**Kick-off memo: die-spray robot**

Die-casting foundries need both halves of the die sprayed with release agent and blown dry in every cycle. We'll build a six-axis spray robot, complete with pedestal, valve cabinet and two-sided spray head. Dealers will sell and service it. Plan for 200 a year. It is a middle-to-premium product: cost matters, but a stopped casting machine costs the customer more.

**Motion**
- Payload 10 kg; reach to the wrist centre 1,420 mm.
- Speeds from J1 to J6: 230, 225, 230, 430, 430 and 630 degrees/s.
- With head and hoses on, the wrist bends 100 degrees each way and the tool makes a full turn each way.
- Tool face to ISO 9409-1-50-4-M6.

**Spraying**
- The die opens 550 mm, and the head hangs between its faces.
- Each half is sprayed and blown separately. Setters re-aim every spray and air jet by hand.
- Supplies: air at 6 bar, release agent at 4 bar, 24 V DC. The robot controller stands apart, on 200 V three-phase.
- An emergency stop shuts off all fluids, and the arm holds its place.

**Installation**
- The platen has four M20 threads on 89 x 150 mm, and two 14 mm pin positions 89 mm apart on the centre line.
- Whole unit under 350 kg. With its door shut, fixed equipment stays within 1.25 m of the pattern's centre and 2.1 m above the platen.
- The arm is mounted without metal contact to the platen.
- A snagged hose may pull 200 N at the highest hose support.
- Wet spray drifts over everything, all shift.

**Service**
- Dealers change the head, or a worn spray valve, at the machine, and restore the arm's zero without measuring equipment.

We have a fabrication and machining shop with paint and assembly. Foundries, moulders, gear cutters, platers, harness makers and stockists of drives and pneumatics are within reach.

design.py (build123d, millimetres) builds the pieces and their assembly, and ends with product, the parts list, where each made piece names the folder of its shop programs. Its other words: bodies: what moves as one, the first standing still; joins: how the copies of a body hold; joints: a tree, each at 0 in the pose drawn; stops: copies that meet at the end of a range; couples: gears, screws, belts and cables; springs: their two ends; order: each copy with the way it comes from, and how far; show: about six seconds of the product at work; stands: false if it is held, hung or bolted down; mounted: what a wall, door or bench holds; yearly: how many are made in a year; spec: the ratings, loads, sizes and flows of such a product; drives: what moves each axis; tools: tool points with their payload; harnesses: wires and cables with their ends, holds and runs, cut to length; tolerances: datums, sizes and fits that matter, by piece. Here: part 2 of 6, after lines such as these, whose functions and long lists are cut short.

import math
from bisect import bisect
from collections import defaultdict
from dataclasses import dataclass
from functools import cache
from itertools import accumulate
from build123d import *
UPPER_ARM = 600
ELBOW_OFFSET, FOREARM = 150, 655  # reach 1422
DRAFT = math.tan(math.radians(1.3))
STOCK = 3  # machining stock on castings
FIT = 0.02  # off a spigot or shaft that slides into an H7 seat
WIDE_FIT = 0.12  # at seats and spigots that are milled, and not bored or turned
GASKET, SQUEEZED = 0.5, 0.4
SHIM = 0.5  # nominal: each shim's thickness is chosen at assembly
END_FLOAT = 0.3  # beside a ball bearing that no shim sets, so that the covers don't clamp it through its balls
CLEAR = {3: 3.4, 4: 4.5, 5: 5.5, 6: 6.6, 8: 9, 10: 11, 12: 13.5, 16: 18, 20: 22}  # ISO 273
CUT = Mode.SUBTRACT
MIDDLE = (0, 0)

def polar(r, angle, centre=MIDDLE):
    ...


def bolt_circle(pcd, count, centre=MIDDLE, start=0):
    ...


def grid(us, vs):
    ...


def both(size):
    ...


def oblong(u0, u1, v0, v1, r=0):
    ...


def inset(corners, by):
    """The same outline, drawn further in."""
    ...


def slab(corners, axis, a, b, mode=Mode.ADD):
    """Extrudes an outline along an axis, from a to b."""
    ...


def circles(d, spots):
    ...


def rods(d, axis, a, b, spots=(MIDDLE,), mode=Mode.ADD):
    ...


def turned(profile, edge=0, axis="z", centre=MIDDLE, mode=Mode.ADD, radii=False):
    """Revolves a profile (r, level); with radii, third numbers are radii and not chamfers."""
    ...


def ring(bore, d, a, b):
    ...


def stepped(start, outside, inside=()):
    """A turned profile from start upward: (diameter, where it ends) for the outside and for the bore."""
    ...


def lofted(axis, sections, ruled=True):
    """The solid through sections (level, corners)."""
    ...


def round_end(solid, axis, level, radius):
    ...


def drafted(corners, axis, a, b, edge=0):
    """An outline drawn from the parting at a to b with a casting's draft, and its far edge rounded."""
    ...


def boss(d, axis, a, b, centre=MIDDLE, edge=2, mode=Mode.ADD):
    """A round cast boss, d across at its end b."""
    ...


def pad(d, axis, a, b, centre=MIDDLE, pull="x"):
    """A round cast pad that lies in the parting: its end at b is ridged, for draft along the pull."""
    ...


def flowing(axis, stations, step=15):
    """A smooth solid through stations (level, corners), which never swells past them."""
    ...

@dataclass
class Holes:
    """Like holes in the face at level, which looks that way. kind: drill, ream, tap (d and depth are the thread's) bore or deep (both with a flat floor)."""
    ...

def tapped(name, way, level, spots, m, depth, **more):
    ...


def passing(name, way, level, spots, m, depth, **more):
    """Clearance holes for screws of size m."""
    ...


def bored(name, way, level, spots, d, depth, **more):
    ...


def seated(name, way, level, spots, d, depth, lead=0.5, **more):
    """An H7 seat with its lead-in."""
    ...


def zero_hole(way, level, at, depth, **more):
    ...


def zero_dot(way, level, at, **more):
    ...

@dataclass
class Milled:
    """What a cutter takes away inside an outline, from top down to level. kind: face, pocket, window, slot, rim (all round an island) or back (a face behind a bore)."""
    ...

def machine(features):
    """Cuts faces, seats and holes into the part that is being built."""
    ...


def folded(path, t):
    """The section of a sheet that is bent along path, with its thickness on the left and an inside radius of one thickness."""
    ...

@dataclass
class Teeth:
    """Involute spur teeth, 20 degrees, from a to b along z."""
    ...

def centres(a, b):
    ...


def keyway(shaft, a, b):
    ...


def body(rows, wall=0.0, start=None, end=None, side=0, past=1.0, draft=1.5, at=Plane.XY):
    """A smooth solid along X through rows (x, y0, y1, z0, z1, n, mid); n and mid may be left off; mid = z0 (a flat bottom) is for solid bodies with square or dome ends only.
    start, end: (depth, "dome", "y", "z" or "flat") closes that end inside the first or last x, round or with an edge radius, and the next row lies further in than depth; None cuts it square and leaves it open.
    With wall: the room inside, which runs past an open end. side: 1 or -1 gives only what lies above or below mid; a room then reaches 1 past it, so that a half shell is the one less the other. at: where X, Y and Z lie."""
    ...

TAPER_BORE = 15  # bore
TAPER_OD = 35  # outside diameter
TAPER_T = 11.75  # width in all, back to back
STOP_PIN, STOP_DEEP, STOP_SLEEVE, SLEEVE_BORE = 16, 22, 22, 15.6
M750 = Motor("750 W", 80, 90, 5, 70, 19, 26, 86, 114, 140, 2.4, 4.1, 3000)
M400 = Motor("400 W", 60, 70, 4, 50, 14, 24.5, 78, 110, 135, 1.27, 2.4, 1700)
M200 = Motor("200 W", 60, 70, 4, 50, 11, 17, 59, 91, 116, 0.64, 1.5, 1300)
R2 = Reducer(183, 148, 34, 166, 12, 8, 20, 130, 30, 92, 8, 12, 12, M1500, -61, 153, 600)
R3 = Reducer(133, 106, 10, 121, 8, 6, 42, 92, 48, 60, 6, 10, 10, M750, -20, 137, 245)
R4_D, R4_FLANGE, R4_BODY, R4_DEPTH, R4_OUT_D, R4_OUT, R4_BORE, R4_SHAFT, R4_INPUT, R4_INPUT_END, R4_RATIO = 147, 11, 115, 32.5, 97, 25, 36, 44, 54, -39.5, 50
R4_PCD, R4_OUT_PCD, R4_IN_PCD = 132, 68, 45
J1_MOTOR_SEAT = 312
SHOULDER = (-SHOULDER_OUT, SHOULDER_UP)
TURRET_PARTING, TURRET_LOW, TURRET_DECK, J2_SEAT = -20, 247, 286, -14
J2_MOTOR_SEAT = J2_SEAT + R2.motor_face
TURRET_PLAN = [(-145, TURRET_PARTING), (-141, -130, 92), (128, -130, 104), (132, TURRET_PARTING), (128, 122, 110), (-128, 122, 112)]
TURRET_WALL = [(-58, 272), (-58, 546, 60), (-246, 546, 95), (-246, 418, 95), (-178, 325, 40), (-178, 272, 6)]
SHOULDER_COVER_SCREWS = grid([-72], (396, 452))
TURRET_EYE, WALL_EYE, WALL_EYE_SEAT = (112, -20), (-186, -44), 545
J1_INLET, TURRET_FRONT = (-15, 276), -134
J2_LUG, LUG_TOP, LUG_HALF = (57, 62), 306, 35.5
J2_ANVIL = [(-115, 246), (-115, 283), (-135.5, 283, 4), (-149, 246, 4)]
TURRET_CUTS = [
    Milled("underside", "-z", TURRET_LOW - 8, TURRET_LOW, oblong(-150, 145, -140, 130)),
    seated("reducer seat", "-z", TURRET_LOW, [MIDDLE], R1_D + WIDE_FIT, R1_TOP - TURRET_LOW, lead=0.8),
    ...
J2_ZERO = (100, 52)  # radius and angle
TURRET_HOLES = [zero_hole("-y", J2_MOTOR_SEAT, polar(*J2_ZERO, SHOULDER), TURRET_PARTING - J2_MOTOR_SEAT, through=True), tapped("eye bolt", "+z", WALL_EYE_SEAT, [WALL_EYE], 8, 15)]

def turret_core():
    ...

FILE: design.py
@cache
def turret_casting():
    low, deck, p = TURRET_LOW - STOCK, TURRET_DECK, TURRET_PARTING
    with BuildPart() as casting:
        slab(TURRET_PLAN, "z", low - 5, deck + 5)
        slab([(p, low - 2.8), (130, low + 0.7), (130, deck - 3.5), (p, deck), (-170, deck - 3.5), (-170, low + 0.7)], "x", -150, 150, Mode.INTERSECT)
        add(drafted(TURRET_WALL, "y", p, J2_MOTOR_SEAT - STOCK))
        boss(183, "y", p, J2_SEAT + STOCK, SHOULDER)
        add(drafted(oblong(-86, 46, low - 2.5, 285, 8), "y", p, TURRET_FRONT, 2))
        add(drafted(J2_ANVIL, "y", p, 72))
        with BuildPart():
            x, end = J2_LUG[0], J2_LUG[1] + LUG_HALF - 2
            lean = DRAFT * (end - p)
            slab([(x - LUG_HALF, p), (x - 10, p - 30), (x + LUG_HALF, p), (x + LUG_HALF - lean, end, 32), (x - LUG_HALF + lean, end, 32)], "z", deck - 10, LUG_TOP + 10)
            slab([(p - 60, low), (end + 1, low), (end + 1, LUG_TOP + STOCK), (p, LUG_TOP + STOCK + lean)], "x", 0, 150, Mode.INTERSECT)
        boss(16, "y", p, -42, polar(92, 85, SHOULDER), 4)
        add(drafted(oblong(WALL_EYE[0] - 13, WALL_EYE[0] + 13, 520, WALL_EYE_SEAT + STOCK, 5), "y", p, -57, 2))
        add(drafted(oblong(-66, 55, 270, J1_MOTOR_SEAT + 6, 5), "y", p, -126))
        add(turret_core(), mode=CUT)
    return casting.part


def make_turret():
    with BuildPart() as turret:
        add(turret_casting())
        machine(TURRET_CUTS + TURRET_HOLES)
    return turret.part


# ---------------------------------------------------------------- shoulder cover
COVER_WALL, MOULD_DRAFT, SHOULDER_COVER_FACE, COVER_BLEND = 2.5, math.tan(math.radians(0.6)), -268, 14
SHOULDER_COVER = [
    (J2_MOTOR_SEAT, [(-168, 293, 24), (74, 293, 16), (74, 494, 16), (27, 536, 16), (-44, 536, 16), (-78, 512, 10), (-217, 512, 22), (-217, 368, 34)]),
    (-140, [(-173, 305, 26), (58, 305, 18), (58, 500, 16), (14, 534, 16), (-44, 534, 16), (-78, 510, 10), (-215.5, 510, 26), (-215.5, 370, 34)]),
    (-205, [(-182, 322, 28), (33, 322, 22), (33, 500, 18), (0, 523, 18), (-54, 523, 16), (-78, 508, 10), (-214, 508, 30), (-214, 371, 34)]),
    (-250, [(-187, 336, 26), (8, 336, 24), (8, 493, 18), (-12, 512, 18), (-58, 512, 16), (-78, 505, 10), (-209, 505, 28), (-209, 369, 30)]),
    (SHOULDER_COVER_FACE, [(-186, 349, 16), (-10, 349, 18), (-10, 488, 14), (-24, 501, 14), (-60, 501, 16), (-78, 499, 10), (-199, 499, 20), (-199, 367, 18)]),
]
SHOULDER_PLATE = oblong(-172, -46, 379, 469, 4)
SHOULDER_PLATE_SCREWS = grid((-166, -52), (385, 463))
COVER_SCREW_SEAT, COVER_PILLAR, PILLAR_D = SHOULDER_COVER_FACE + 10, 180, 16
PILLAR_HOLES = [tapped("stud", "-z", 0, [MIDDLE], 10, 17), tapped("cover screw", "+z", COVER_PILLAR, [MIDDLE], 6, 11)]
SHOULDER_COVER_HOLES = passing("screws", "-y", COVER_SCREW_SEAT, SHOULDER_COVER_SCREWS, 6, 3)


@cache
def shoulder_cover_form():
    with BuildPart(mode=Mode.PRIVATE) as form:
        add(flowing("y", SHOULDER_COVER, 12))
        fillet(form.faces().sort_by(Axis.Y)[0].edges(), COVER_BLEND)
    return form.part


def make_shoulder_cover():
    face = SHOULDER_COVER_FACE
    room = [(y, inset(corners, COVER_WALL + 0.6)) for y, corners in SHOULDER_COVER]
    with BuildPart() as cover:
        add(shoulder_cover_form())
        with BuildPart(mode=CUT) as inside:
            add(flowing("y", room, 12))
            slab(oblong(-300, 200, 200, 600), "y", face - 1, face + 3, CUT)
            fillet(inside.faces().sort_by(Axis.Y)[0].edges(), COVER_BLEND - 3)
        slab([(-77, J2_MOTOR_SEAT), (-75, -131, 6), (58, -131, 6), (60, J2_MOTOR_SEAT)], "z", 280, 322, CUT)  # round the J1 motor's seat
        for at in SHOULDER_PLATE_SCREWS:
            boss(8, "y", face + 2, face + 8, at, 1)
        for at in SHOULDER_COVER_SCREWS:
            boss(18, "y", face + 2, J2_MOTOR_SEAT - COVER_PILLAR, at)
            boss(13.4, "y", face - 1, COVER_SCREW_SEAT, at, 0.5, CUT)
        machine([bored("inserts", "-y", face, SHOULDER_PLATE_SCREWS, 4, 6), SHOULDER_COVER_HOLES])
    return cover.part


def make_cover_pillar():
    with BuildPart() as pillar:
        rods(PILLAR_D, "z", 0, COVER_PILLAR)
        machine(PILLAR_HOLES)
    return pillar.part


def make_shoulder_plate():
    with BuildPart() as plate:
        slab(SHOULDER_PLATE, "y", SHOULDER_COVER_FACE, SHOULDER_COVER_FACE - 2)
        rods(CLEAR[3], "y", SHOULDER_COVER_FACE, SHOULDER_COVER_FACE - 2, SHOULDER_PLATE_SCREWS, CUT)
    return plate.part


# ---------------------------------------------------------------- upper arm
ARM_WALL = 9
ARM_ROWS = [  # along the arm; inner and outer face; back and front edge
    (-95, 15, 80, -95, 95), (10, 15, 80, -95, 95), (60, 16, 81, -90, 79), (120, 19, 83, -78, 62), (190, 29, 90, -70, 52), (260, 46, 103, -72, 48),
    (350, 72, 125, -80, 46), (430, 93, 143, -86, 44), (510, 103, 153, -88, 44), (560, 103, 153, -85, 57), (596, 103, 153, -72, 67), (668, 103, 153, -68, 68),
]
ARM_LIE = Plane((0, 0, 0), (0, 0, 1), (-1, 0, 0))
ELBOW = (0, UPPER_ARM)
J3_FACE = 56
J3_SEAT = J3_FACE - R3.motor_face
ARM_ROOT, ARM_ROOT_WEB, ARM_ROOT_OUT = J2_SEAT + R2.out_face, 38, 83
ARM_TIP, ARM_TIP_WEB, ARM_TIP_OUT = J3_SEAT + R3.out_face, 140, 156
ARM_PLUGS = [((34, 163), 36, 31), ((12, 219), 28, 42), ((21, 363), 28, 83), ((27, 509), 28, 106), ((-14, 162), 16, 28)]  # place, hole, seat
ARM_CORE_PLUG = (0, 490)
ARM_PAD, ARM_PAD_FACE = [(0, 139), (62, 141, 21), (62, 185, 21), (0, 187), (-35, 182, 16), (-35, 144, 16)], (0, 21.5, 163)
ARM_BUFFER = [tapped("buffer", "-x", -51.5, [(56, 180)], 8, 10, through=True)]
# A sleeved pin in the arm meets the lug of a ring on the J3 reducer just past each end of J3's range
J3_RANGE, J3_OVERTRAVEL, J3_STOP, J3_STOP_RING, TIP_FACE, J3_ZERO = (-75, 180), 1, (79, -53), 6, 105, (66, -42)
ARM_CLAMPS = [((0, 215), 90), ((0, 450), 143)]  # place, seat
STAY_SEAT, STAY_THICK, STAY_SCREWS = 82, 5, grid((9, 31), [143])
# At each end, screws of class 12.9 bear on a steel ring: M12 at 45 kN, M10 at 33 kN, about 120 MPa on the casting.
# Friction holds 2480 N m at J2 and 890 at J3, and a dowel and a diamond pin, shut in under the ring, keep the arm's zero
ROOT_RING, TIP_RING, CLAMP_RING, ARM_DOWEL = (66, 115, R2), (36, 83, R3), 5, 28
ROOT_LID, TIP_LID = (150, 138), (116, 102)  # diameter, screw circle
ROOT_LID_SCREWS, TIP_LID_SCREWS = bolt_circle(ROOT_LID[1], 4, start=45), bolt_circle(TIP_LID[1], 4, ELBOW, 45)
ARM_CUTS = [
    Milled("root face", "-y", ARM_ROOT - 9, ARM_ROOT - 4, circles(156, [MIDDLE]), "pocket", cutter=20),
    seated("root pilot", "-y", ARM_ROOT - 4, [MIDDLE], R2.out_d + WIDE_FIT, 4, 0.8),
    Holes("root dowels", "-y", ARM_ROOT, R2.dowels(hand=-1), R2.dowel, ARM_ROOT_WEB + STOCK - ARM_ROOT, "ream", through=True, lead=0.5, reach=8),
    Milled("tip face", "-y", 95, TIP_FACE, circles(186, [ELBOW]), "pocket", cutter=20),
    bored("tip recess", "-y", TIP_FACE, [ELBOW], R3.spigot + 4, ARM_TIP - 4 - TIP_FACE, lead=0.8),
    seated("stop pin", "-y", TIP_FACE, [polar(*J3_STOP, ELBOW)], STOP_PIN, STOP_DEEP),
    zero_hole("-y", TIP_FACE, (J3_ZERO[0], UPPER_ARM + J3_ZERO[1]), 10),
    zero_hole("-y", 15, polar(*J2_ZERO), 9),
    Milled("buffer seat", "-y", 22, 88, oblong(-80, ARM_BUFFER[0].level, 156, 206, 10.5), "pocket", cutter=20, reach=12),
    seated("tip pilot", "-y", ARM_TIP - 4, [ELBOW], R3.out_d + WIDE_FIT, 4, 0.8, reach=20),
    Holes("tip dowels", "-y", ARM_TIP, R3.dowels(ELBOW, -1), R3.dowel, ARM_TIP_WEB + STOCK - ARM_TIP, "ream", through=True, lead=0.5, reach=20),
    *(bored("plug seat", "-y", y - 14, [at], d + 6, 14) for at, d, y in ARM_PLUGS),
    *(bored("plug hole", "-y", y, [at], d, 11, through=True, reach=14) for at, d, y in ARM_PLUGS),
    Milled("root lid face", "+y", ARM_ROOT_OUT + 5, ARM_ROOT_OUT, circles(158, [MIDDLE]), "pocket", cutter=20),
    bored("root screw seat", "+y", ARM_ROOT_WEB + STOCK, [MIDDLE], 116, STOCK, reach=45),
    passing("root screws", "+y", ARM_ROOT_WEB, R2.out_holes(), 12, ARM_ROOT_WEB - ARM_ROOT, reach=45),
    tapped("root lid screws", "+y", ARM_ROOT_OUT, ROOT_LID_SCREWS, 4, 8),
    Milled("tip lid face", "+y", ARM_TIP_OUT + 5, ARM_TIP_OUT, circles(124, [ELBOW]), "pocket", cutter=20),
    bored("tip screw seat", "+y", ARM_TIP_OUT, [ELBOW], 84, ARM_TIP_OUT - ARM_TIP_WEB),
    passing("tip screws", "+y", ARM_TIP_WEB, R3.out_holes(ELBOW), 10, ARM_TIP_WEB - ARM_TIP, reach=15),
    tapped("tip lid screws", "+y", ARM_TIP_OUT, TIP_LID_SCREWS, 4, 8),
    Milled("stay seat", "+y", STAY_SEAT + 5, STAY_SEAT, oblong(-4, 44, 116, 156, 8.5), "pocket", cutter=16),
    tapped("stay screws", "+y", STAY_SEAT, STAY_SCREWS, 6, 11, through=True),
    bored("core plug seat", "+y", 155, [ARM_CORE_PLUG], 34, 6),
    bored("core plug hole", "+y", 149, [ARM_CORE_PLUG], 28, 10, through=True),
    *(bored("clamp seat", "+y", y + 10, [at], 22, 10) for at, y in ARM_CLAMPS),
    *(tapped("clamp screw", "+y", y, [at], 8, 14, through=True, reach=10) for at, y in ARM_CLAMPS),
]
ARM_TOOLING = [Holes("tooling hole", "-y", y - 14, [at], CLEAR[8], 82, through=True) for at, _, y in (ARM_PLUGS[0], *ARM_PLUGS[2:])]


@cache
def arm_cores():
    rows = [(*row, 5, 0) for row in ARM_ROWS[:8]] + [(528, *ARM_ROWS[8][1:], 5, 0)]
    with BuildPart() as room:
        add(body(rows, ARM_WALL, start=(95, "y"), end=(16, "flat"), at=ARM_LIE))
        rods(146, "y", 10, ARM_ROOT_WEB - 2, mode=CUT)
        rods(114, "y", 10, ARM_ROOT_WEB + STOCK, mode=CUT)
        for at, d, y in ARM_PLUGS:
            rods(d + 14, "y", y - 14, y + 10, [at], CUT)
        for at, y in ARM_CLAMPS:
            rods(26, "y", y - 14, y + 14, [at], CUT)
        pad(122, "y", 60, ARM_ROOT_OUT + 35)
        pad(22, "y", 130, 185, ARM_CORE_PLUG)
    with BuildPart() as eye:
        turned([(0, 69), (52, 70.5), (52, ARM_TIP - 7, 4), (15, ARM_TIP - 7), (15, ARM_TIP_WEB + STOCK), (39, ARM_TIP_WEB + STOCK, 4), (39, 185), (0, 186)], axis="y", centre=ELBOW, radii=True)
    return room.part, eye.part


@cache
def arm_skin():
    with BuildPart() as skin:
        add(body([(*row, 7, 0) for row in ARM_ROWS], start=(95, "y"), end=(68, "y"), at=ARM_LIE))
        pad(152, "y", 40, ARM_ROOT - 7)
        pad(152, "y", 50, ARM_ROOT_OUT + STOCK)
        pad(122, "y", 125, 97, ELBOW)
        pad(118, "y", 130, ARM_TIP_OUT + STOCK, ELBOW)
        with BuildPart():
            slab(ARM_PAD, "y", 10, 45)
            for side in both(DRAFT):
                split(bisect_by=Plane(ARM_PAD_FACE, z_dir=(side, -1, 0.15)), keep=Keep.BOTTOM)
    return skin.part


def make_upper_arm():
    with BuildPart() as upper:
        add(arm_skin())
        add(arm_cores(), mode=CUT)
        machine(ARM_CUTS + ARM_TOOLING + ARM_BUFFER)
    return upper.part


def make_hose_stay():
    """Takes up the hanging hoses nearly along J2, so that they twist there and don't kink."""
    with BuildPart() as stay:
        slab(folded([(STAY_SEAT, 153), (STAY_SEAT, 119), (112, 119), polar(56, -31, (112, 119))], STAY_THICK), "x", 0, 40)
        rods(CLEAR[6], "y", STAY_SEAT, STAY_SEAT + STAY_THICK, STAY_SCREWS, CUT)
    return stay.part


def make_clamp_ring(bore, d, reducer):
    with BuildPart() as clamp:
        turned(ring(bore, d, 0, CLAMP_RING))
        rods(reducer.out_screw + 1, "z", 0, CLAMP_RING, reducer.out_holes(), CUT)
    return clamp.part


def make_arm_lid(d, pcd):
    with BuildPart() as lid:
        rods(d, "z", 0, 2)
        rods(CLEAR[4], "z", 0, 2, bolt_circle(pcd, 4, start=45), CUT)
    return lid.part


# ---------------------------------------------------------------- elbow
J4_AXIS = (0, ELBOW_OFFSET)
DRUM_FRONT, DRUM_BACK, J4_SEAT, NECK_FACE, LOBE_FACE, WEB = -122, -48, -86, -32, -96, 10
J4_TEETH, J4_WHEEL_TEETH = Teeth(1.5, 31, -25, -14), Teeth(1.5, 41, 0, 11)
J4_MOTOR = (-centres(J4_TEETH, J4_WHEEL_TEETH), ELBOW_OFFSET)
J4_MOTOR_SEAT = NECK_FACE + 10
DRUM = [(0, 239), (-36, 238, 6), (-88, 163, 6), (-88, 72, 4), (0, 66), (36, 67, 6), (88, 135, 6), (88, 163, 6), (36, 238, 6)]
NECK = oblong(-88, 50, 106, 214, 7)
LOBE = [(-124, 74, 7), (-63, -33, 14), (-38, -49, 10), (1, -49, 7), (1, 62, 3), (9, 80, 7), (-8, 102, 7), (-60, 102, 7), (-60, 74, 3)]  # its lower edge leaves room for the J3 motor's flange
# The lobe's face is a lid. With it and the J3 cover off, the J3 motor comes out by its four screws
LOBE_SEAT, MOTOR_WAY_LOW, MOTOR_LID_SCREWS = LOBE_FACE + 7, -M750.square / 2 - 1.5, [(-104, 63), (-66, -7), (-9, 78)]
MOTOR_LID, MOTOR_LID_BLANK = inset(LOBE, -DRAFT * LOBE_SEAT), oblong(-120, 10, -50, 103)
LOBE_PLUG, LOBE_DRAIN = (-37, 33), (-46, -12)
J3_COVER_BACK = 116
J3_COVER_RIM = [(1.5, -93, 12), (92, -101, 20), (J3_COVER_BACK, -70, 20), (J3_COVER_BACK, 88, 18), (53, 96, 14), (1.5, 58, 10)]
J3_COVER_SCREWS = grid([-WEB / 2], (-50, 5, 60))
J3_CABLE_WAY = (86, 30)
J4_PLATE_SCREWS = grid((-18, 38), (116, 204))
J4_PLATE_DOWELS, J4_PIN_SEAT, J4_STAY_SCREWS = [(-56, 114), (20, 200)], (6, 8), grid([36], (129, 176))
J4_GROMMET, J4_STAY_FACE, J4_STAY_SHELF, J4_TIE = (0, 129), 45.5, 155, 85
# Grease goes in at the J4 pinion, passes the reducer, and leaves through the seal ring and the groove round it
J4_OUTLET = (-102, 119)
DRUM_PLUGS, DRUM_TOP = [(-42, 150), (-54, 135), J4_OUTLET], 237.5
GUARD_SCREWS = grid((-108, -60), [-12])
ELBOW_HOLES = [tapped("guard screws", "+z", DRUM_TOP, GUARD_SCREWS, 5, 8), zero_hole("+y", 0, J3_ZERO, WEB, through=True), Holes("J4 grease outlet", "-y", NECK[0][0], [J4_OUTLET], 5, 24, through=True)]
HOSE_BRACKET_SCREWS = [(72, 140), (72, 162), (0, 231)]
EQUIPMENT_HOLES = grid(both(30), [228])
ELBOW_CLAMP = (-92, 48)
ELBOW_CUTS = [
    Milled("J3 face", "+y", J3_FACE + STOCK, J3_FACE, circles(144, [MIDDLE]), "pocket", cutter=20, reach=35),
    seated("J3 pilot", "+y", J3_FACE, [MIDDLE], 111, 4, reach=35),
    tapped("J3 reducer screws", "+y", J3_FACE, R3.holes(), 6, 16, reach=35),
    bored("J3 cable way", "+y", 0, [J3_CABLE_WAY], 26, WEB + 1, through=True, reach=60),
    tapped("clamp screw", "+y", 40, [ELBOW_CLAMP], 8, 16, through=True, reach=50),
    Milled("lid seat", "-y", LOBE_SEAT - STOCK - 1, LOBE_SEAT, oblong(-140, 22, -62, 102, 10.5), "pocket", cutter=20),
    tapped("lid screws", "-y", LOBE_SEAT, MOTOR_LID_SCREWS, 4, 11),
    tapped("J4 grease plugs", "-y", NECK[0][0], DRUM_PLUGS, 10, 11, pitch=1, reach=10),
    Milled("drum face", "-x", DRUM_FRONT - 12, DRUM_FRONT, oblong(-100, 90, 60, 242)),
    tapped("equipment holes", "-x", DRUM_FRONT, EQUIPMENT_HOLES, 8, 14),
    Milled("guard seat", "-x", DRUM_FRONT, DRUM_BACK + 3, oblong(*both(50), DRUM_TOP, 262, 10.5), "pocket", cutter=20),
    zero_dot("-x", DRUM_FRONT, (-80, ELBOW_OFFSET)),
    Holes("clamping holes", "-x", DRUM_FRONT, EQUIPMENT_HOLES, 6.75, 77, through=True),
    seated("seal ring seat", "-x", DRUM_FRONT, [J4_AXIS], 150, J4_SEAT - DRUM_FRONT, 0.8),
    seated("J4 reducer seat", "-x", J4_SEAT, [J4_AXIS], R4_BODY + WIDE_FIT, 33, 0.8, reach=36),
    tapped("J4 reducer screws", "-x", J4_SEAT, bolt_circle(R4_PCD, 12, J4_AXIS), 5, 14, reach=36),
    Milled("cover seat", "+x", J3_COVER_BACK + 1, J3_COVER_BACK - 2.6, oblong(-12, 2, -80, 92), cutter=40),
    tapped("cover screws", "+x", J3_COVER_BACK - 2.6, J3_COVER_SCREWS, 4, 10),
    Milled("neck face", "+x", NECK_FACE + 6, NECK_FACE, oblong(-102, 64, 105.5, 228, 11), "pocket", cutter=20, reach=100),
    bored("wheel pocket", "+x", NECK_FACE, [J4_AXIS], 68, 22, through=True),
    bored("pinion pocket", "+x", NECK_FACE, [J4_MOTOR], 53, 24, reach=40),
    tapped("motor plate screws", "+x", NECK_FACE, J4_PLATE_SCREWS, 5, 12),
    Holes("motor plate dowel", "+x", NECK_FACE, J4_PLATE_DOWELS[:1], 5, 9, "ream"),
    Holes("diamond pin seat", "+x", NECK_FACE, J4_PLATE_DOWELS[1:], *J4_PIN_SEAT, "ream"),
    Milled("bracket seat", "+x", DRUM_BACK + 2, DRUM_BACK - 2, oblong(53, 100, 122, 180, 9), "pocket", cutter=16, reach=20),
    Milled("shelf seat", "+x", DRUM_BACK + 4, DRUM_BACK - 2, oblong(*both(23), 217, 250, 6.5), "pocket", cutter=12, reach=40),
    tapped("bracket screws", "+x", DRUM_BACK - 2, HOSE_BRACKET_SCREWS, 6, 12, reach=20),
]
MOTOR_LID_CUTS = [
    Milled("outer face", "-y", LOBE_FACE - 1, LOBE_FACE, MOTOR_LID_BLANK),
    Milled("outline", "-y", LOBE_FACE, LOBE_SEAT + 0.5, MOTOR_LID_BLANK, "rim", MOTOR_LID, 8),
    Milled("outer edge", "-y", LOBE_FACE, LOBE_FACE + 3, MOTOR_LID, "roundover"),
    bored("plug hole", "-y", LOBE_FACE, [LOBE_PLUG], 40, 7.5),
    tapped("drain", "-y", LOBE_FACE, [LOBE_DRAIN], 10, 9, pitch=1),
    bored("screw heads", "-y", LOBE_FACE, MOTOR_LID_SCREWS, 7.6, 4),
    Holes("screws", "-y", LOBE_FACE, MOTOR_LID_SCREWS, CLEAR[4], 8),
    Milled("inner face", "+y", LOBE_SEAT + 7, LOBE_SEAT, MOTOR_LID_BLANK),
]
J3_ADAPTER = stepped(-3, [(111 - WIDE_FIT, 0), (R3.d, 20)], [(104, 0), (M750.spigot, 9), (R3.spigot, 20)])
J3_GREASE = [tapped("grease plug", way, x, [(0, 4.5)], 5, 10) for way, x in zip(("-x", "+x"), both(R3.d / 2))]
J3_ADAPTER_CUTS = [
    passing("reducer screws", "+z", 20, R3.holes(), 6, 20),
    tapped("motor screws", "-z", 0, M750.holes(), 5, 9, through=True),
    *J3_GREASE,
    *(Holes("grease way", f.way, f.level, f.spots, 4.2, 33, through=True) for f in J3_GREASE),
]
J4_SEAL, J4_SLEEVE_BORE, J4_SLEEVE_LONG = (100, 120, 12), 94, 13
J4_SLEEVE = stepped(0, [(J4_SEAL[0], J4_SLEEVE_LONG)], [(J4_SLEEVE_BORE, J4_SLEEVE_LONG)])
OUTLET_LEVEL, RING_GROOVE = J4_SEAT - J4_OUTLET[0], (146, 28, 31.3)
J4_SEAL_RING = stepped(
    R4_FLANGE,
    [(150 - WIDE_FIT, OUTLET_LEVEL - 3), (144, OUTLET_LEVEL + 3), (150 - WIDE_FIT, RING_GROOVE[1]), RING_GROOVE[::2], (150 - WIDE_FIT, 38)],
    [(R4_BODY + 2, 26), (J4_SEAL[1], 38)],
)
J4_SEAL_RING_CUTS = [
    passing("screws", "+z", 38, bolt_circle(R4_PCD, 12, start=15), 5, 38 - R4_FLANGE),
    *(Holes("grease way", sign + axis, level, [(0, OUTLET_LEVEL)], 5, 18, through=True) for axis in "xy" for sign, level in zip("-+", both(75))),
]
J4_WHEEL = stepped(0, [(J4_WHEEL_TEETH.tip, 11)], [(R4_INPUT, 2), (R4_BORE, 7), (53, 11)])
J4_WHEEL_CUTS = [passing("screws", "+z", 7, bolt_circle(R4_IN_PCD, 6), 4, 5)]
J4_PINION = stepped(J4_TEETH.a, [(J4_TEETH.tip, J4_TEETH.b), (26, -4)], [(M400.shaft, -4)])
J4_KEYWAY = (M400.shaft, J4_TEETH.a, -4)
J4_TUBE_SEAL = (35, 47, 7)  # in the forearm's root: it shuts the gear chamber round the cable tube
TUBE_FLANGE, TUBE_FLAT, TUBE_SCREWS = (62, 4), 22, grid(both(12.5), both(22))  # the flats clear the motor and the stay
J4_TUBE = stepped(-TUBE_FLANGE[1], [(TUBE_FLANGE[0], 0), (J4_TUBE_SEAL[0] - FIT, 100)], [(31, 100)])
J4_TUBE_CUTS = [
    *(Milled("flat", "-z", -TUBE_FLANGE[1], 0.5, oblong(side * TUBE_FLAT, side * (TUBE_FLAT + 14), *both(30), 5.5), "pocket", cutter=10) for side in both(1)),
    passing("screws", "-z", -TUBE_FLANGE[1], TUBE_SCREWS, 4, TUBE_FLANGE[1]),
]
J4_PLATE_CUTS = [
    Milled("top", "+x", J4_MOTOR_SEAT + 1, J4_MOTOR_SEAT, NECK),
    Milled("outline", "+x", J4_MOTOR_SEAT, NECK_FACE - 0.5, inset(NECK, -1), "rim", inset(NECK, 2.65), 12),
    seated("motor seat", "+x", J4_MOTOR_SEAT, [J4_MOTOR], M400.spigot, 10.5),
    bored("O-ring seat", "+x", J4_MOTOR_SEAT, [J4_AXIS], 40.2, 1.5),
    seated("tube seat", "+x", J4_MOTOR_SEAT, [J4_AXIS], 35, 10.5),
    tapped("motor screws", "+x", J4_MOTOR_SEAT, M400.holes(J4_MOTOR), 4, 12),
    Holes("screws", "+x", J4_MOTOR_SEAT, J4_PLATE_SCREWS, CLEAR[5], 11),
    tapped("tube screws", "+x", J4_MOTOR_SEAT, [(y, ELBOW_OFFSET + z) for y, z in TUBE_SCREWS], 4, 12),
    Holes("dowels", "+x", J4_MOTOR_SEAT, J4_PLATE_DOWELS, 5, 10.5, "ream"),
    tapped("stay screws", "+x", J4_MOTOR_SEAT, J4_STAY_SCREWS, 4, 12),
    Milled("underside", "-x", NECK_FACE - 7, NECK_FACE, NECK),
]
J4_PLATE_EDGE_HOLES = [tapped("cover screws", way, level, grid([NECK_FACE + 5], spots), 4, 9) for way, level, spots in (("+z", 211.35, (-66, -30)), ("-y", -85.35, (116, 198)))]
J4_COVER_HOLES = [passing("screws", f.way, level, f.spots, 4, 3) for f, level in zip(J4_PLATE_EDGE_HOLES, (NECK[2][1], NECK[0][0]))]
J3_COVER_HOLES = [passing("screws", "+x", J3_COVER_BACK, J3_COVER_SCREWS, 4, 3)]
J4_STAY_HOLES = [passing("screws", "-x", J4_MOTOR_SEAT, J4_STAY_SCREWS, 4, 2)]
# The notches for the lobe and the grommet: their sides lean, as the mould's halves shut on each other there
SHUT_OFF = math.tan(math.radians(3))
J3_NOTCH = [
    (1, -61.5 - 12 * SHUT_OFF), (1, 63.5 + 12 * SHUT_OFF), (-11, 63.5), (-11, 52 - (LOBE_SEAT + 11) * SHUT_OFF), (LOBE_SEAT, 52),
    (LOBE_SEAT, -31), (-61, -31 + (LOBE_SEAT + 61) * SHUT_OFF), (-61, -53), (-11, -53 - 50 * SHUT_OFF), (-11, -61.5),
]
J4_NOTCH = [(J4_GROMMET[0] + 13.5 - back, J4_GROMMET[1] + side * (13 + back * SHUT_OFF), r) for back, side, r in ((48, -1, 0), (0, -1, 12), (0, 1, 12), (48, 1, 0))]

J3_COVER, J4_COVER = (J3_COVER_RIM, "y", 0, -125, 8), (NECK, "x", NECK_FACE, 155, 4)
HOSE_SHELF, HOSE_TIES = 221, (-18, 125)
HOSE_BRACKET_HOLES = [passing("screws", "-x", DRUM_BACK - 2, HOSE_BRACKET_SCREWS, 6, 3)]


@cache
def elbow_cores():
    with BuildPart() as tunnel:
        turned([(0, -60), (53, -60, 5), (53, J3_FACE + STOCK), (52, 85), (0, 85)], axis="y", radii=True)
        slab([(-99, 48, 3), (-57, -26, 10), (-35, MOTOR_WAY_LOW, 6), (-7, MOTOR_WAY_LOW), (-7, 64, 3), (-18, 72, 3), (-18, 93, 4), (-48, 93, 5), (-52, 66, 3), (-91, 66, 3)], "y", LOBE_FACE - 20, 24)
        rods(14, "y", LOBE_SEAT - STOCK, 30, MOTOR_LID_SCREWS[1:2], CUT)
        slab(oblong(-18, 20, MOTOR_WAY_LOW, 54), "y", LOBE_FACE - 20, -30)
        add(drafted(oblong(-8, 66, -66, 63, 3), "y", -WEB, LOBE_FACE - 2) & Solid.make_box(80, 120, 160, Plane((1.2, -110, -80))))
    with BuildPart() as drum:
        turned([(0, -152), (72, -150), (72, J4_SEAT - STOCK, 4), (54, J4_SEAT - STOCK), (54, -56, 4), (30, -56), (30, -12), (0, -11)], axis="x", centre=J4_AXIS, radii=True)
    return tunnel.part, drum.part


@cache
def elbow_skin():
    front, back = DRUM_FRONT - STOCK, DRUM_BACK
    with BuildPart() as skin:
        slab(DRUM, "x", front - 5, back + 5)
        slab([(front - 2.1, 0), (front, -90), (back, -90), (back + 2.1, 0), (back, 90), (front, 90)], "z", 60, 245, Mode.INTERSECT)
        for side in (-88, 50):
            add(drafted(oblong(-62, NECK_FACE + 5, 92, 216, 7), "y", 0, side, 4))
        add(drafted(LOBE, "y", 0, LOBE_SEAT - STOCK))
        add(drafted(LOBE, "y", 0, 40, 4))
        boss(136, "y", 0, J3_FACE + STOCK)
        boss(120, "y", 0, -67, edge=10)
        add(drafted(oblong(-82, -56, 172, 202, 5), "y", 0, -80, 3))
        add(drafted(oblong(-54, -33, 102, 116, 4), "y", -60, -94, 2))
        add(drafted(inset(J3_COVER_RIM, COVER_WALL + 1), "y", 0, -WEB))
        add(drafted(oblong(100, J3_COVER_BACK, -60, 68, 2), "y", 0, -WEB))
    return skin.part


def make_elbow_housing():
    with BuildPart() as housing:
        add(elbow_skin())
        add(elbow_cores(), mode=CUT)
        machine(ELBOW_CUTS + ELBOW_HOLES)
    return housing.part


def make_j3_motor_lid():
    with BuildPart() as lid:
        slab(MOTOR_LID, "y", LOBE_SEAT, LOBE_FACE)
        fillet(lid.faces().sort_by(Axis.Y)[0].edges(), 3)
        machine(f for f in MOTOR_LID_CUTS if isinstance(f, Holes))
    return lid.part


def make_j3_adapter():
    with BuildPart() as adapter:
        turned(J3_ADAPTER, 0.5)
        machine(J3_ADAPTER_CUTS)
    return adapter.part


def cover_form(rim, axis, a, b, edge, wall=0):
    """A moulded cover from its rim at a to its face at b; with wall, the room in it."""
    b -= math.copysign(wall, b - a)
    return round_end(lofted(axis, [(a, inset(rim, wall)), (b, inset(rim, wall + MOULD_DRAFT * abs(b - a)))]), axis, b, edge - wall)


def make_j3_cover(holes=J3_COVER_HOLES):
    with BuildPart() as cover:
        add(cover_form(*J3_COVER))
        add(cover_form(*J3_COVER, COVER_WALL), mode=CUT)
        slab(J3_NOTCH, "x", 0, 12, CUT)
        machine(holes)
    return cover.part


def make_j4_seal_ring():
    with BuildPart() as seal_ring:
        turned(J4_SEAL_RING, 0.5)
        machine(J4_SEAL_RING_CUTS)
    return seal_ring.part


def make_j4_seal_sleeve():
    with BuildPart() as sleeve:
        turned(J4_SLEEVE, 0.6)
    return sleeve.part


def make_j4_wheel():
    with BuildPart() as wheel:
        turned(J4_WHEEL, 0.3)
        machine([J4_WHEEL_TEETH, *J4_WHEEL_CUTS])
    return wheel.part


def make_j4_pinion():
    with BuildPart() as pinion:
        turned(J4_PINION, 0.3)
        machine([J4_TEETH])
        keyway(*J4_KEYWAY)
    return pinion.part


def make_j4_cable_tube():
    with BuildPart() as tube:
        turned(J4_TUBE, 0.5)
        machine(J4_TUBE_CUTS)
    return tube.part


def make_j4_motor_plate():
    with BuildPart() as plate:
        slab(NECK, "x", NECK_FACE, J4_MOTOR_SEAT)
        machine(J4_PLATE_CUTS[1:-1] + J4_PLATE_EDGE_HOLES)
    return plate.part


def make_j4_cover(holes=J4_COVER_HOLES):
    with BuildPart() as cover:
        add(cover_form(*J4_COVER))
        add(cover_form(*J4_COVER, COVER_WALL), mode=CUT)
        slab(J4_NOTCH, "y", 40, 55, CUT)
        machine(holes)
    return cover.part


def make_j4_cable_stay():
    """Shuts the cover's notch and carries the grommet. The wrist's plugs lie on its shelf, and its wires are tied under it, on the J4 axis."""
    foot, side, shelf, end = J4_MOTOR_SEAT, J4_STAY_FACE, J4_STAY_SHELF, J4_TIE + 10
    with BuildPart() as stay:
        slab([(foot + 6, 112.5), (20, 112.5), (end, 135, 3), (end, shelf - 4), (30, shelf - 4), (foot + 12, 182), (foot + 6, 182)], "y", side - 2, side)
        slab(folded([(foot + 6, side), (foot, side), (foot, 30)], 2), "z", 123, 182)
        slab(folded([(side, shelf - 4), (side, shelf + 2), (-14, shelf + 2)], 2), "x", 50, end)
        for y in both(7):
            slab(oblong(J4_TIE - 3, J4_TIE + 3, y - 1.5, y + 1.5), "z", shelf, shelf + 2, CUT)
        rods(22, "y", side - 2, side, [J4_GROMMET], CUT)
        machine(J4_STAY_HOLES)
    return stay.part


def make_j3_stop_ring():
    r, at = J3_STOP
    past = J3_OVERTRAVEL + math.degrees(math.asin(STOP_SLEEVE / 2 / r))
    face = J3_SEAT + R3.flange
    with BuildPart() as stop:
        slab([MIDDLE, polar(2 * r, at + J3_RANGE[1] + past), polar(2 * r, at + J3_RANGE[0] - past)], "y", face, face + J3_STOP_RING)
        rods(2 * r + 14, "y", face, face + J3_STOP_RING, mode=Mode.INTERSECT)
        rods(R3.d + 1, "y", face, face + J3_STOP_RING)
        rods(R3.spigot + 0.6, "y", face, face + J3_STOP_RING, mode=CUT)
        rods(CLEAR[6], "y", face, face + J3_STOP_RING, R3.holes(), CUT)
    return stop.part


def make_hose_guard():
    """Keeps the hoses off the screw heads on the drum's face."""
    with BuildPart() as guard:
        slab(folded([polar(28, 205, (DRUM_FRONT - 3, DRUM_TOP)), (DRUM_FRONT - 3, DRUM_TOP), (-52, DRUM_TOP)], 3), "y", -24, 16)
        rods(CLEAR[5], "z", DRUM_TOP, DRUM_TOP + 3, GUARD_SCREWS, CUT)
    return guard.part


def make_hose_bracket():
    """A shelf over the J4 cover, to which the hoses are strapped."""
    foot, side = DRUM_BACK - 2, 57
    web = [(foot + 8, 128), (-20, 128, 10), (60, 185, 10), (146, 185, 6), (146, 148, 6), (222, 148, 4), (222, 168, 4), (186, HOSE_SHELF - 8), (-10, HOSE_SHELF - 8), (-10, 174, 8), (foot + 8, 174)]
    with BuildPart() as bracket:
        slab(web, "y", side - 3, side)
        slab(folded([(foot, 86), (foot, side - 3), (foot + 8, side - 3)], 3), "z", 128, 174)
        slab(folded([(side, HOSE_SHELF - 8), (side, HOSE_SHELF), (0, HOSE_SHELF)], 3), "x", -10, 180)
        slab(folded([(0, HOSE_SHELF), (-24, HOSE_SHELF), (-24, 247)], 3), "x", 135, 180)
        slab(folded([(foot, 238), (foot, HOSE_SHELF - 3), (20, HOSE_SHELF - 3)], 3), "y", *both(18))
        slab([(-10, 18), (-34, 18), (-34, 38, 3), (-10, 38)], "z", HOSE_SHELF - 3, HOSE_SHELF)
        machine(HOSE_BRACKET_HOLES)
    return bracket.part


# ---------------------------------------------------------------- forearm
ROOT_FACE, ROOT_WEB = J4_SEAT - R4_OUT, -123
CASE_JOINT, SIDE_FACE, CROTCH, CHEEK_IN, CHEEK_OUT = -485, -48, -550, 42, 89
GEAR_FACE, GEAR_FLOOR, REAR_MOTOR_SEAT = CASE_JOINT - 12, CASE_JOINT - 52, CASE_JOINT + 128
WRIST_CENTRE = (-FOREARM, 0)
# The wrist gears lie along z, forward from the joint of the two cases
J5_TEETH, J5_WHEEL_TEETH = Teeth(0.6, 17, 30, 38.5), Teeth(0.6, 71, -7.5, -0.5)
J6_TEETH, IDLER_TEETH, J6_WHEEL_TEETH = Teeth(0.8, 24, 39, 47), Teeth(0.8, 45, 39, 45.5), Teeth(0.8, 51, -7, -0.5)
J5_HYPOID, J6_HYPOID, BEVEL_RATIO = 20, 12, 2
KEY_FLOOR, END_WASHER = 3.5, 1.5
J5_SHAFT, J6_SHAFT, WHEEL_MIDDLE, WHEEL_HALF = (77, -18), (77, 15), 38.5, 14
# Each hypoid pinion runs in two opposed bearings: the shim in front sets the mesh, and the one behind the preload.
TAPER_30202, ANGULAR_7901, PINION_BORE = (TAPER_BORE, TAPER_OD, TAPER_T), (12, 24, 6), 63
STACK_BACK, STACK_FRONT = CASE_JOINT - GEAR_FLOOR + SHIM, CASE_JOINT - GEAR_FLOOR + PINION_BORE - SHIM
WHEEL_BACK = WHEEL_MIDDLE - WHEEL_HALF
J5_LIE, J6_LIE, IDLER_LIE = 158, 191.5, 194.5  # from each hypoid pinion, and from the idler, toward the motor
J5_MOTOR = polar(centres(J5_TEETH, J5_WHEEL_TEETH), J5_LIE, J5_SHAFT)
IDLER = polar(centres(IDLER_TEETH, J6_WHEEL_TEETH), J6_LIE, J6_SHAFT)
J6_MOTOR = polar(centres(J6_TEETH, IDLER_TEETH), IDLER_LIE, IDLER)
INNER_SCREWS, OUTER_SCREWS = grid((-25, 17), both(41)), [(103, -40), (110, 0), (103, 40)]  # all round the oil bath
CASE_SCREWS, PLATE_SCREWS, PILLARS = INNER_SCREWS + OUTER_SCREWS, [(-12, -30), (-12, 30), (42, 35)], [(-25, -18), (-25, 18), (77, 26.5)]
CASE_DOWELS, SIDE_ARM_DOWELS, FOREARM_STAY_SCREWS = [(-42, 9), (56, 43)], grid((-566, -507), [0]), grid([58], (-8, 4))
KEEPER, KEEPER_SCREWS = 3, bolt_circle(47, 2, J5_SHAFT, 43) + bolt_circle(34, 2, J6_SHAFT)
J5_ZERO = 29  # from the wrist centre toward the flange
COVER_SEAT, LID_SEAT = CHEEK_OUT + SQUEEZED, SIDE_FACE - SQUEEZED
SIDE_ARM_SCREWS = grid((-387, -447, -507, -567), both(41.5))
LID_SCREWS, LID_PLUG = grid((-230, -282, -334), both(34)), (-297, 4)
CHEEK_SCREWS = grid((-FOREARM - 34, -FOREARM + 34), both(34))
CHEEK_COVER, CONNECTOR_LID = [(-621, -46, 8), (-607, -40, 4), (-607, 40, 4), (-621, 46, 8), (-686, 46, 8), (-706, 26, 8), (-706, -26, 8), (-686, -46, 8)], oblong(-342, -220, *both(41), 8)
LID_WINDOW, RING_CHAMBER = oblong(-324, -240, *both(25), 9), 84
CHEEK_FILLER = [tapped("oil filler", "+y", COVER_SEAT + 5, [(-FOREARM - 22, 0)], 10, 5, through=True, pitch=1)]


def forearm_section(near, far, half, near_r, far_r, crown=0):
    lean = DRAFT * half
    return [(near, 0), (near + lean, -half, near_r), (far - lean, -half, far_r), (far + crown, 0), (far - lean, half, far_r), (near + lean, half, near_r)]


CASE_END, CASE_FLANGE = (-51, 104, 47, 5, 26), (-51, 110, 47, 5, 7, 7)  # the far side swells to a flange at the joint
CASE_ROWS = [(-120, -49, 49, 48, 46, 46), (-192, -49, 49, 48, 46, 46), (-228, -51, 54, 47, 9, 36), (-300, -51, 74, 47, 7, 28), (-385, -51, 101, 47, 5, 26), (-420, *CASE_END), (-464, *CASE_FLANGE), (CASE_JOINT - 5, *CASE_FLANGE)]
CASE_ROOM = [(ROOT_WEB - STOCK, -43, 43, 42, 40, 40), (-196, -43, 43, 42, 40, 40), (-234, -39, 48, 41, 14, 30), (-300, -39, 68, 41, 10, 22), (-385, -39, 95, 41, 10, 20), (-420, -39, 98, 41, 10, 20), (-464, -39, 102, 41, 10, 18), (CASE_JOINT - 30, -39, 102, 41, 10, 18)]
CASE_CUTS = [
    Milled("side face", "-y", SIDE_FACE - 9, SIDE_FACE, oblong(-506, -216, *both(62), 11), "pocket", cutter=20),
    *(Milled("window", "-y", SIDE_FACE, SIDE_FACE + 12, window, "window", cutter=16) for window in (LID_WINDOW, oblong(-458, -372, *both(25), 9))),
    tapped("lid screws", "-y", SIDE_FACE, LID_SCREWS, 4, 8),
    tapped("side arm screws", "-y", SIDE_FACE, SIDE_ARM_SCREWS[:4], 4, 9),
    zero_dot("-y", CASE_ROWS[0][1], (-135, 0), above=1),
    Milled("joint face", "-x", CASE_JOINT - 6, CASE_JOINT, oblong(-54, 119, *both(48))),
    tapped("case screws", "-x", CASE_JOINT, CASE_SCREWS, 6, 17),
    Holes("dowels", "-x", CASE_JOINT, CASE_DOWELS, 4, 8, "ream"),
    Milled("root end", "+x", ROOT_FACE + 7, ROOT_FACE + 1.5, circles(110, [MIDDLE])),
    Milled("root face", "+x", ROOT_FACE + 1.5, ROOT_FACE, circles(110, [MIDDLE]), "rim", circles(R4_SHAFT + 8 - WIDE_FIT, [MIDDLE]), 20),
    Milled("root", "+x", ROOT_FACE, ROOT_FACE - 19, circles(110, [MIDDLE]), "rim", circles(J4_SEAL[0], [MIDDLE]), 20),
    Milled("sleeve seat", "+x", ROOT_FACE, ROOT_FACE - J4_SLEEVE_LONG, circles(110, [MIDDLE]), "rim", circles(J4_SLEEVE_BORE - WIDE_FIT, [MIDDLE]), 20),
    bored("cable way", "+x", ROOT_FACE + 1.5, [MIDDLE], 45, 18, through=True),
    seated("tube seal seat", "+x", ROOT_FACE + 1.5, [MIDDLE], J4_TUBE_SEAL[1], J4_TUBE_SEAL[2] + 1.5),
    Milled("screw seat", "+x", ROOT_WEB - 4, ROOT_WEB, circles(79, [MIDDLE]), "back", cutter=44, reach=35),
    passing("root screws", "+x", ROOT_FACE, bolt_circle(R4_OUT_PCD, 12), 5, 12),
]
J5_SEAL, SHAFT_SEAL, TRUNNION_SEAL = (55, 68, 8), (20, 26, 4), (30, 40, 4)
TRUNNION, TRUNNION_ROOT, TRUNNION_BEARING, TRUNNION_END = 25, -46, -53, -60
J5_RETAINER_SCREWS = bolt_circle(74, 6, WRIST_CENTRE, 30)
GEAR_POCKET = [(-3, -14, 8), (40, -24, 20), (50, -41, 8), (100, -41, 23), (100, 38, 23), (58, 38, 14), (46, 27, 10), (22, 27, 12), (-3, 14, 8)]
GEAR_CASE_CUTS = [
    *(Holes("screw seats", "-x", CROTCH - 5, spots, d, 5, "deep", reach=155) for spots, d in ((INNER_SCREWS, 14), (OUTER_SCREWS, 12))),
    Milled("cheek face", "-y", CHEEK_IN - 5, CHEEK_IN, oblong(-722, -579, *both(62), 11), "pocket", cutter=20, reach=90),
    Milled("side face", "-y", SIDE_FACE - 9, SIDE_FACE, oblong(-582, -490, *both(48))),
    tapped("side arm screws", "-y", SIDE_FACE, SIDE_ARM_SCREWS[4:], 4, 9),
    Holes("side arm dowels", "-y", SIDE_FACE, SIDE_ARM_DOWELS, 8, 12, "ream"),
    seated("seal seat", "-y", CHEEK_IN, [WRIST_CENTRE], J5_SEAL[1], 8, 0.8),
    Milled("cover face", "+y", 103, CHEEK_OUT, oblong(-725, -606, *both(62), 11), "pocket", cutter=20),
    bored("ring chamber", "+y", CHEEK_OUT, [WRIST_CENTRE], RING_CHAMBER, CHEEK_OUT - 60, reach=15),
    seated("J5 bearing seat", "+y", 60, [WRIST_CENTRE], 66, 8 + SHIM, reach=40),
    bored("hub way", "+y", 52 - SHIM, [WRIST_CENTRE], 62, 3 - SHIM, through=True, reach=52),
    tapped("cover screws", "+y", CHEEK_OUT, CHEEK_SCREWS, 4, 10, reach=12),
    Milled("joint face", "+x", GEAR_FACE + 6, GEAR_FACE, oblong(-54, 119, *both(48))),
    Milled("gear pocket", "+x", GEAR_FACE, GEAR_FLOOR, GEAR_POCKET, "pocket", cutter=12),
    *(Holes("pinion bore", "+x", GEAR_FLOOR, [at], d, PINION_BORE, "deep", lead=0.4, reach=40, fit=True) for at, (_, d, _) in ((J5_SHAFT, TAPER_30202), (J6_SHAFT, ANGULAR_7901))),
    Holes("pinion ways", "+x", GEAR_FLOOR - PINION_BORE, [J5_SHAFT, J6_SHAFT], 16, 26, through=True, reach=103),
    seated("shaft bearing seats", "+x", GEAR_FLOOR, [IDLER, J6_MOTOR], 19, 5, 0.3, reach=40),
    bored("shaft ends", "+x", GEAR_FLOOR - 5, [IDLER, J6_MOTOR], 15.5, 1, reach=45),
    tapped("bearing keeper", "+x", GEAR_FLOOR, KEEPER_SCREWS, 5, 10.5, reach=40),
    tapped("plate screws", "+x", GEAR_FACE, PLATE_SCREWS, 5, 10),
    passing("case screws", "+x", GEAR_FACE, CASE_SCREWS, 6, 56),
    Holes("dowels", "+x", GEAR_FACE, CASE_DOWELS, 4, 8, "ream"),
]
RETAINER_HOLES = [tapped("retainer screws", "+y", 60, J5_RETAINER_SCREWS, 3, 5)]
PLATE_OUTLINE = [(SIDE_FACE, -47, 2), *forearm_section(*CASE_FLANGE)[2:5], (SIDE_FACE, 47, 2)]
MOTOR_PLATE_CUTS = [
    Milled("gear side", "-x", GEAR_FACE - 1, GEAR_FACE, oblong(-52, 121, *both(50))),
    Milled("outline", "-x", GEAR_FACE, CASE_JOINT + 0.5, oblong(-52, 121, *both(50)), "rim", PLATE_OUTLINE, 16),
    seated("shaft bearing seat", "-x", GEAR_FACE, [J6_MOTOR], 32, 7, 0.3),
    bored("shaft way", "-x", GEAR_FACE + 7, [J6_MOTOR], SHAFT_SEAL[1], 5.5, reach=7, fit=True),
    seated("idler bearing seat", "-x", GEAR_FACE, [IDLER], 19, 5, 0.3),
    bored("idler end", "-x", GEAR_FACE + 5, [IDLER], 15.5, 1),
    bored("pinion way", "-x", GEAR_FACE, [J5_MOTOR], 18, 12.5),
    Holes("case screws", "-x", GEAR_FACE, CASE_SCREWS, CLEAR[6], 13),
    Holes("plate screws", "-x", GEAR_FACE, PLATE_SCREWS, CLEAR[5], 13),
    Holes("dowels", "-x", GEAR_FACE, CASE_DOWELS, 4, 12.5, "ream"),
    Milled("motor side", "+x", CASE_JOINT + 7, CASE_JOINT, oblong(-52, 121, *both(50))),
    seated("motor seat", "+x", CASE_JOINT, [J5_MOTOR], M200.spigot, 4.5),
    tapped("motor screws", "+x", CASE_JOINT, M200.holes(J5_MOTOR), 4, 12, through=True),
    tapped("pillars", "+x", CASE_JOINT, PILLARS, 5, 12, through=True),
]
REAR_PLATE = [(-32, -31, 5), (46, -31, 8), (83, 4, 8), (83, 32.5, 6), (71, 32.5, 4), (71, 13, 7), (44, 13, 7), (44, 31, 3), (-32, 31, 5)]
REAR_PLATE_CUTS = [
    Milled("top", "+x", REAR_MOTOR_SEAT + 1, REAR_MOTOR_SEAT, oblong(-35, 86, *both(34))),
    Milled("outline", "+x", REAR_MOTOR_SEAT, REAR_MOTOR_SEAT - 8.1, oblong(-35, 86, *both(34)), "rim", REAR_PLATE, 10),
    seated("motor seat", "+x", REAR_MOTOR_SEAT, [J6_MOTOR], M200.spigot, 8.5),
    tapped("motor screws", "+x", REAR_MOTOR_SEAT, M200.holes(J6_MOTOR), 4, 10),
    Holes("pillar screws", "+x", REAR_MOTOR_SEAT, PILLARS, CLEAR[5], 9),
    tapped("stay screws", "+x", REAR_MOTOR_SEAT, FOREARM_STAY_SCREWS, 4, 10),
    Milled("underside", "-x", REAR_MOTOR_SEAT - 15, REAR_MOTOR_SEAT - 8, oblong(-35, 86, *both(30)), cutter=80),
]
J5_PINION = stepped(4, [(17.6, 20.5), (8.5, J5_TEETH.a), (J5_TEETH.tip, J5_TEETH.b)], [(M200.shaft, 18), (0, J5_TEETH.b)])
J5_PINION_CUTS = [tapped("set screw", "-x", -8.8, [(0, 10)], 3, 4, through=True)]
HYPOID_THREAD = [tapped("wheel screw", "-z", WHEEL_BACK + 0.5, [MIDDLE], 5, 12)]
J6_IDLER = stepped(7, [(10, 12), (12.6, IDLER_TEETH.a), (IDLER_TEETH.tip, IDLER_TEETH.b), (12.6, 52 - END_FLOAT), (10, 57)])
J6_DRIVE_SHAFT = stepped(-105, [(M200.shaft - FIT, -92), (15, 0), (20, 12), (23, 15), (17, J6_TEETH.a), (J6_TEETH.tip, J6_TEETH.b), (12.6, 52 - END_FLOAT), (10, 57)])
J5_KEYWAY, WHEEL_KEYWAY = (M200.shaft, 4, 15), (12, *both(WHEEL_HALF))
FOREARM_TIE, STAY_ASIDE = -172, 6  # where the wrist wires are tied, on the J4 axis
SIDE_ARM_TOP, SIDE_ARM_FLANGE = -64, SIDE_FACE - 5
SIDE_ARM_BODY = [(-352, -36, 9), (-352, 36, 9), (-697, 36, 35.9), (-697, -36, 35.9)]
SIDE_ARM_OUTLINE = [(-345, -46, 5), (-345, 46, 5), (-578, 46, 10), (-606, 38, 30), (-699, 38, 37.9), (-699, -38, 37.9), (-606, -38, 30), (-578, -46, 10)]
SIDE_ARM_BLANK = oblong(-702, -342, *both(50))
SIDE_ARM_CUTS = [
    Milled("inner face", "+y", SIDE_FACE + 1, SIDE_FACE, SIDE_ARM_BLANK),
    Milled("outline", "+y", SIDE_FACE, SIDE_ARM_FLANGE - 3, SIDE_ARM_BLANK, "rim", SIDE_ARM_OUTLINE, 16),
    Milled("hollow", "+y", SIDE_FACE, SIDE_ARM_TOP + 5, oblong(-495, -362, *both(29), 11), "pocket", cutter=20),
    seated("seal seat", "+y", SIDE_FACE, [WRIST_CENTRE], *TRUNNION_SEAL[1:]),
    seated("bearing seat", "+y", SIDE_FACE - TRUNNION_SEAL[2], [WRIST_CENTRE], 37, SIDE_FACE - TRUNNION_SEAL[2] - TRUNNION_END, 0, reach=4),
    bored("trunnion end", "+y", TRUNNION_END, [WRIST_CENTRE], 33, 1, reach=12),
    Holes("dowels", "+y", SIDE_FACE, SIDE_ARM_DOWELS, 8, 10, "ream", lead=0.4),
    zero_hole("+y", SIDE_FACE, (-FOREARM - J5_ZERO, 0), 16.5),
    passing("screws", "+y", SIDE_FACE, SIDE_ARM_SCREWS, 4, 6),
    Milled("outer face", "-y", SIDE_ARM_TOP - 3, SIDE_ARM_TOP, SIDE_ARM_BLANK),
    Milled("flange", "-y", SIDE_ARM_TOP, SIDE_ARM_FLANGE, SIDE_ARM_BLANK, "rim", SIDE_ARM_BODY, 16),
    Milled("outer edge", "-y", SIDE_ARM_TOP, SIDE_ARM_TOP + 4, SIDE_ARM_BODY, "roundover"),
    Milled("label recess", "-y", SIDE_ARM_TOP, SIDE_ARM_TOP + 0.8, oblong(-547, -425, 0, 22, 5.5), "pocket", cutter=10),
]


def ends_drafted(a, b):
    """Trims a forearm casting to its length, with draft on both ends."""
    lean = DRAFT * 55
    slab([(a - lean, 0), (a, -55), (b, -55), (b + lean, 0), (b, 55), (a, 55)], "y", -60, 120, Mode.INTERSECT)


@cache
def rear_case_core():
    with BuildPart() as core:
        add(flowing("x", [(x, forearm_section(*sizes)) for x, *sizes in CASE_ROOM], 13))
        rods(14, "x", CASE_JOINT - 4, CASE_JOINT + 24, INNER_SCREWS + CASE_DOWELS, CUT)
        pad(40, "x", ROOT_WEB - 10, ROOT_FACE + 30, pull="z")
        ends_drafted(CASE_JOINT - 27, 0)
    return core.part


@cache
def rear_case_skin():
    with BuildPart() as skin:
        add(flowing("x", [(x, forearm_section(*sizes)) for x, *sizes in CASE_ROWS], 13))
        turned([(0, ROOT_FACE - 19), (53, ROOT_FACE - 17), (53, ROOT_FACE + 4), (0, ROOT_FACE + 5.5)], axis="x")
        ends_drafted(CASE_JOINT - STOCK, 0)
    return skin.part


def make_forearm_rear_case():
    with BuildPart() as case:
        add(rear_case_skin())
        add(rear_case_core(), mode=CUT)
        machine(CASE_CUTS)
    return case.part


@cache
def gear_case_cores():
    with BuildPart() as rings:
        turned([(0, 14), (28, 15), (28, 63), (39, 63, 4), (39, 118), (0, 119)], axis="y", centre=WRIST_CENTRE, radii=True)
    with BuildPart() as spurs:
        slab(forearm_section(28, 94, 20, 10, 10), "x", GEAR_FLOOR + STOCK, GEAR_FACE + 35)
        ends_drafted(-600, GEAR_FACE + 30)
    return rings.part, spurs.part


@cache
def gear_case_skin():
    inner, outer = CHEEK_IN - STOCK - 1, CHEEK_OUT + STOCK + 1
    cheek = [(CROTCH + 4, inner, 103.5, 46.5, 4, 26), (-606, inner, 101, 46.5, 4, 26), (-620, inner, 96, 46.5, 4, 5), (-686, inner, outer, 46.5, 4, 3), (-710, inner, outer, 24, 4, 3)]
    with BuildPart() as skin:
        slab(forearm_section(*CASE_FLANGE), "x", CROTCH - 6, GEAR_FACE + 6)
        ends_drafted(CROTCH - STOCK, GEAR_FACE + STOCK)
        add(lofted("x", [(x, forearm_section(*sizes)) for x, *sizes in cheek]))
        add(lofted("x", [(CROTCH + 4, forearm_section(-50.8, -37, 46.5, 4, 3)), (-575, forearm_section(-50.8, -37, 46.5, 4, 3)), (-577, forearm_section(-50.5, -37.5, 5, 4, 3))]))
        ends_drafted(-707, 0)
    return skin.part


def make_forearm_gear_case():
    with BuildPart() as case:
        add(gear_case_skin())
        add(gear_case_cores(), mode=CUT)
        machine(GEAR_CASE_CUTS + RETAINER_HOLES)
    return case.part


def make_wrist_motor_plate():
    with BuildPart() as plate:
        slab(PLATE_OUTLINE, "x", GEAR_FACE, CASE_JOINT)
        machine(f for f in MOTOR_PLATE_CUTS if isinstance(f, Holes))
    return plate.part


def make_j6_motor_plate():
    with BuildPart() as plate:
        slab(REAR_PLATE, "x", REAR_MOTOR_SEAT - 8, REAR_MOTOR_SEAT)
        machine(f for f in REAR_PLATE_CUTS if isinstance(f, Holes))
    return plate.part


def make_j5_pinion():
    with BuildPart() as pinion:
        turned(J5_PINION, 0.3)
        machine([J5_TEETH, *J5_PINION_CUTS])
        keyway(*J5_KEYWAY)
    return pinion.part


def wheel_blank(teeth):
    return stepped(-WHEEL_HALF, [(18, teeth.a), (teeth.tip, teeth.b), (18, WHEEL_HALF)], [(12, WHEEL_HALF)])


def make_wrist_wheel(teeth):
    with BuildPart() as wheel:
        turned(wheel_blank(teeth), 0.3)
        machine([teeth])
        keyway(*WHEEL_KEYWAY)
    return wheel.part


def make_bearing_keeper():
    """Takes the thrust of both hypoid pinions, all round their outer rings."""
    with BuildPart() as keeper:
        slab([(53.5, -40.5, 6), (99.5, -40.5, 22.4), (99.5, 37.5, 22.4), (53.5, 37.5, 22.4)], "x", GEAR_FLOOR, GEAR_FLOOR + KEEPER)
        for d, at in ((27, J5_SHAFT), (20.5, J6_SHAFT)):
            rods(d, "x", GEAR_FLOOR, GEAR_FLOOR + KEEPER, [at], CUT)
        rods(CLEAR[5], "x", GEAR_FLOOR, GEAR_FLOOR + KEEPER, KEEPER_SCREWS, CUT)
    return keeper.part


def make_j6_idler():
    with BuildPart() as idler:
        turned(J6_IDLER, 0.3)
        machine([IDLER_TEETH])
    return idler.part


def make_j6_drive_shaft():
    with BuildPart() as shaft:
        turned(J6_DRIVE_SHAFT, 0.3)
        machine([J6_TEETH])
    return shaft.part


HUB_CLAMPS, CLAMP_SEAT = grid([-8.5], (-29, -11)), 2.5
COUPLING_HOLES = [
    bored("screw heads", "+y", 12.5, HUB_CLAMPS, 5.7, 12.5 - CLAMP_SEAT),
    passing("clamp screws", "+y", CLAMP_SEAT, HUB_CLAMPS, 3, CLAMP_SEAT),
    tapped("clamp threads", "+y", -0.5, HUB_CLAMPS, 3, 10, through=True),
]


def make_coupling():
    """In the frame of its motor. Its two clamping hubs and their slider are drawn as one"""
    with BuildPart() as coupling:
        turned(stepped(-35, [(25, -23), (24, -17), (25, -5)], [(M200.shaft, -5)]), 0.4)
        keyway(M200.shaft, -17, -5)
        for a, b in ((-35, -23), (-17, -5)):
            slab(oblong(-13, 0, *both(0.5)), "z", a, b, CUT)
        machine(COUPLING_HOLES)
    return coupling.part
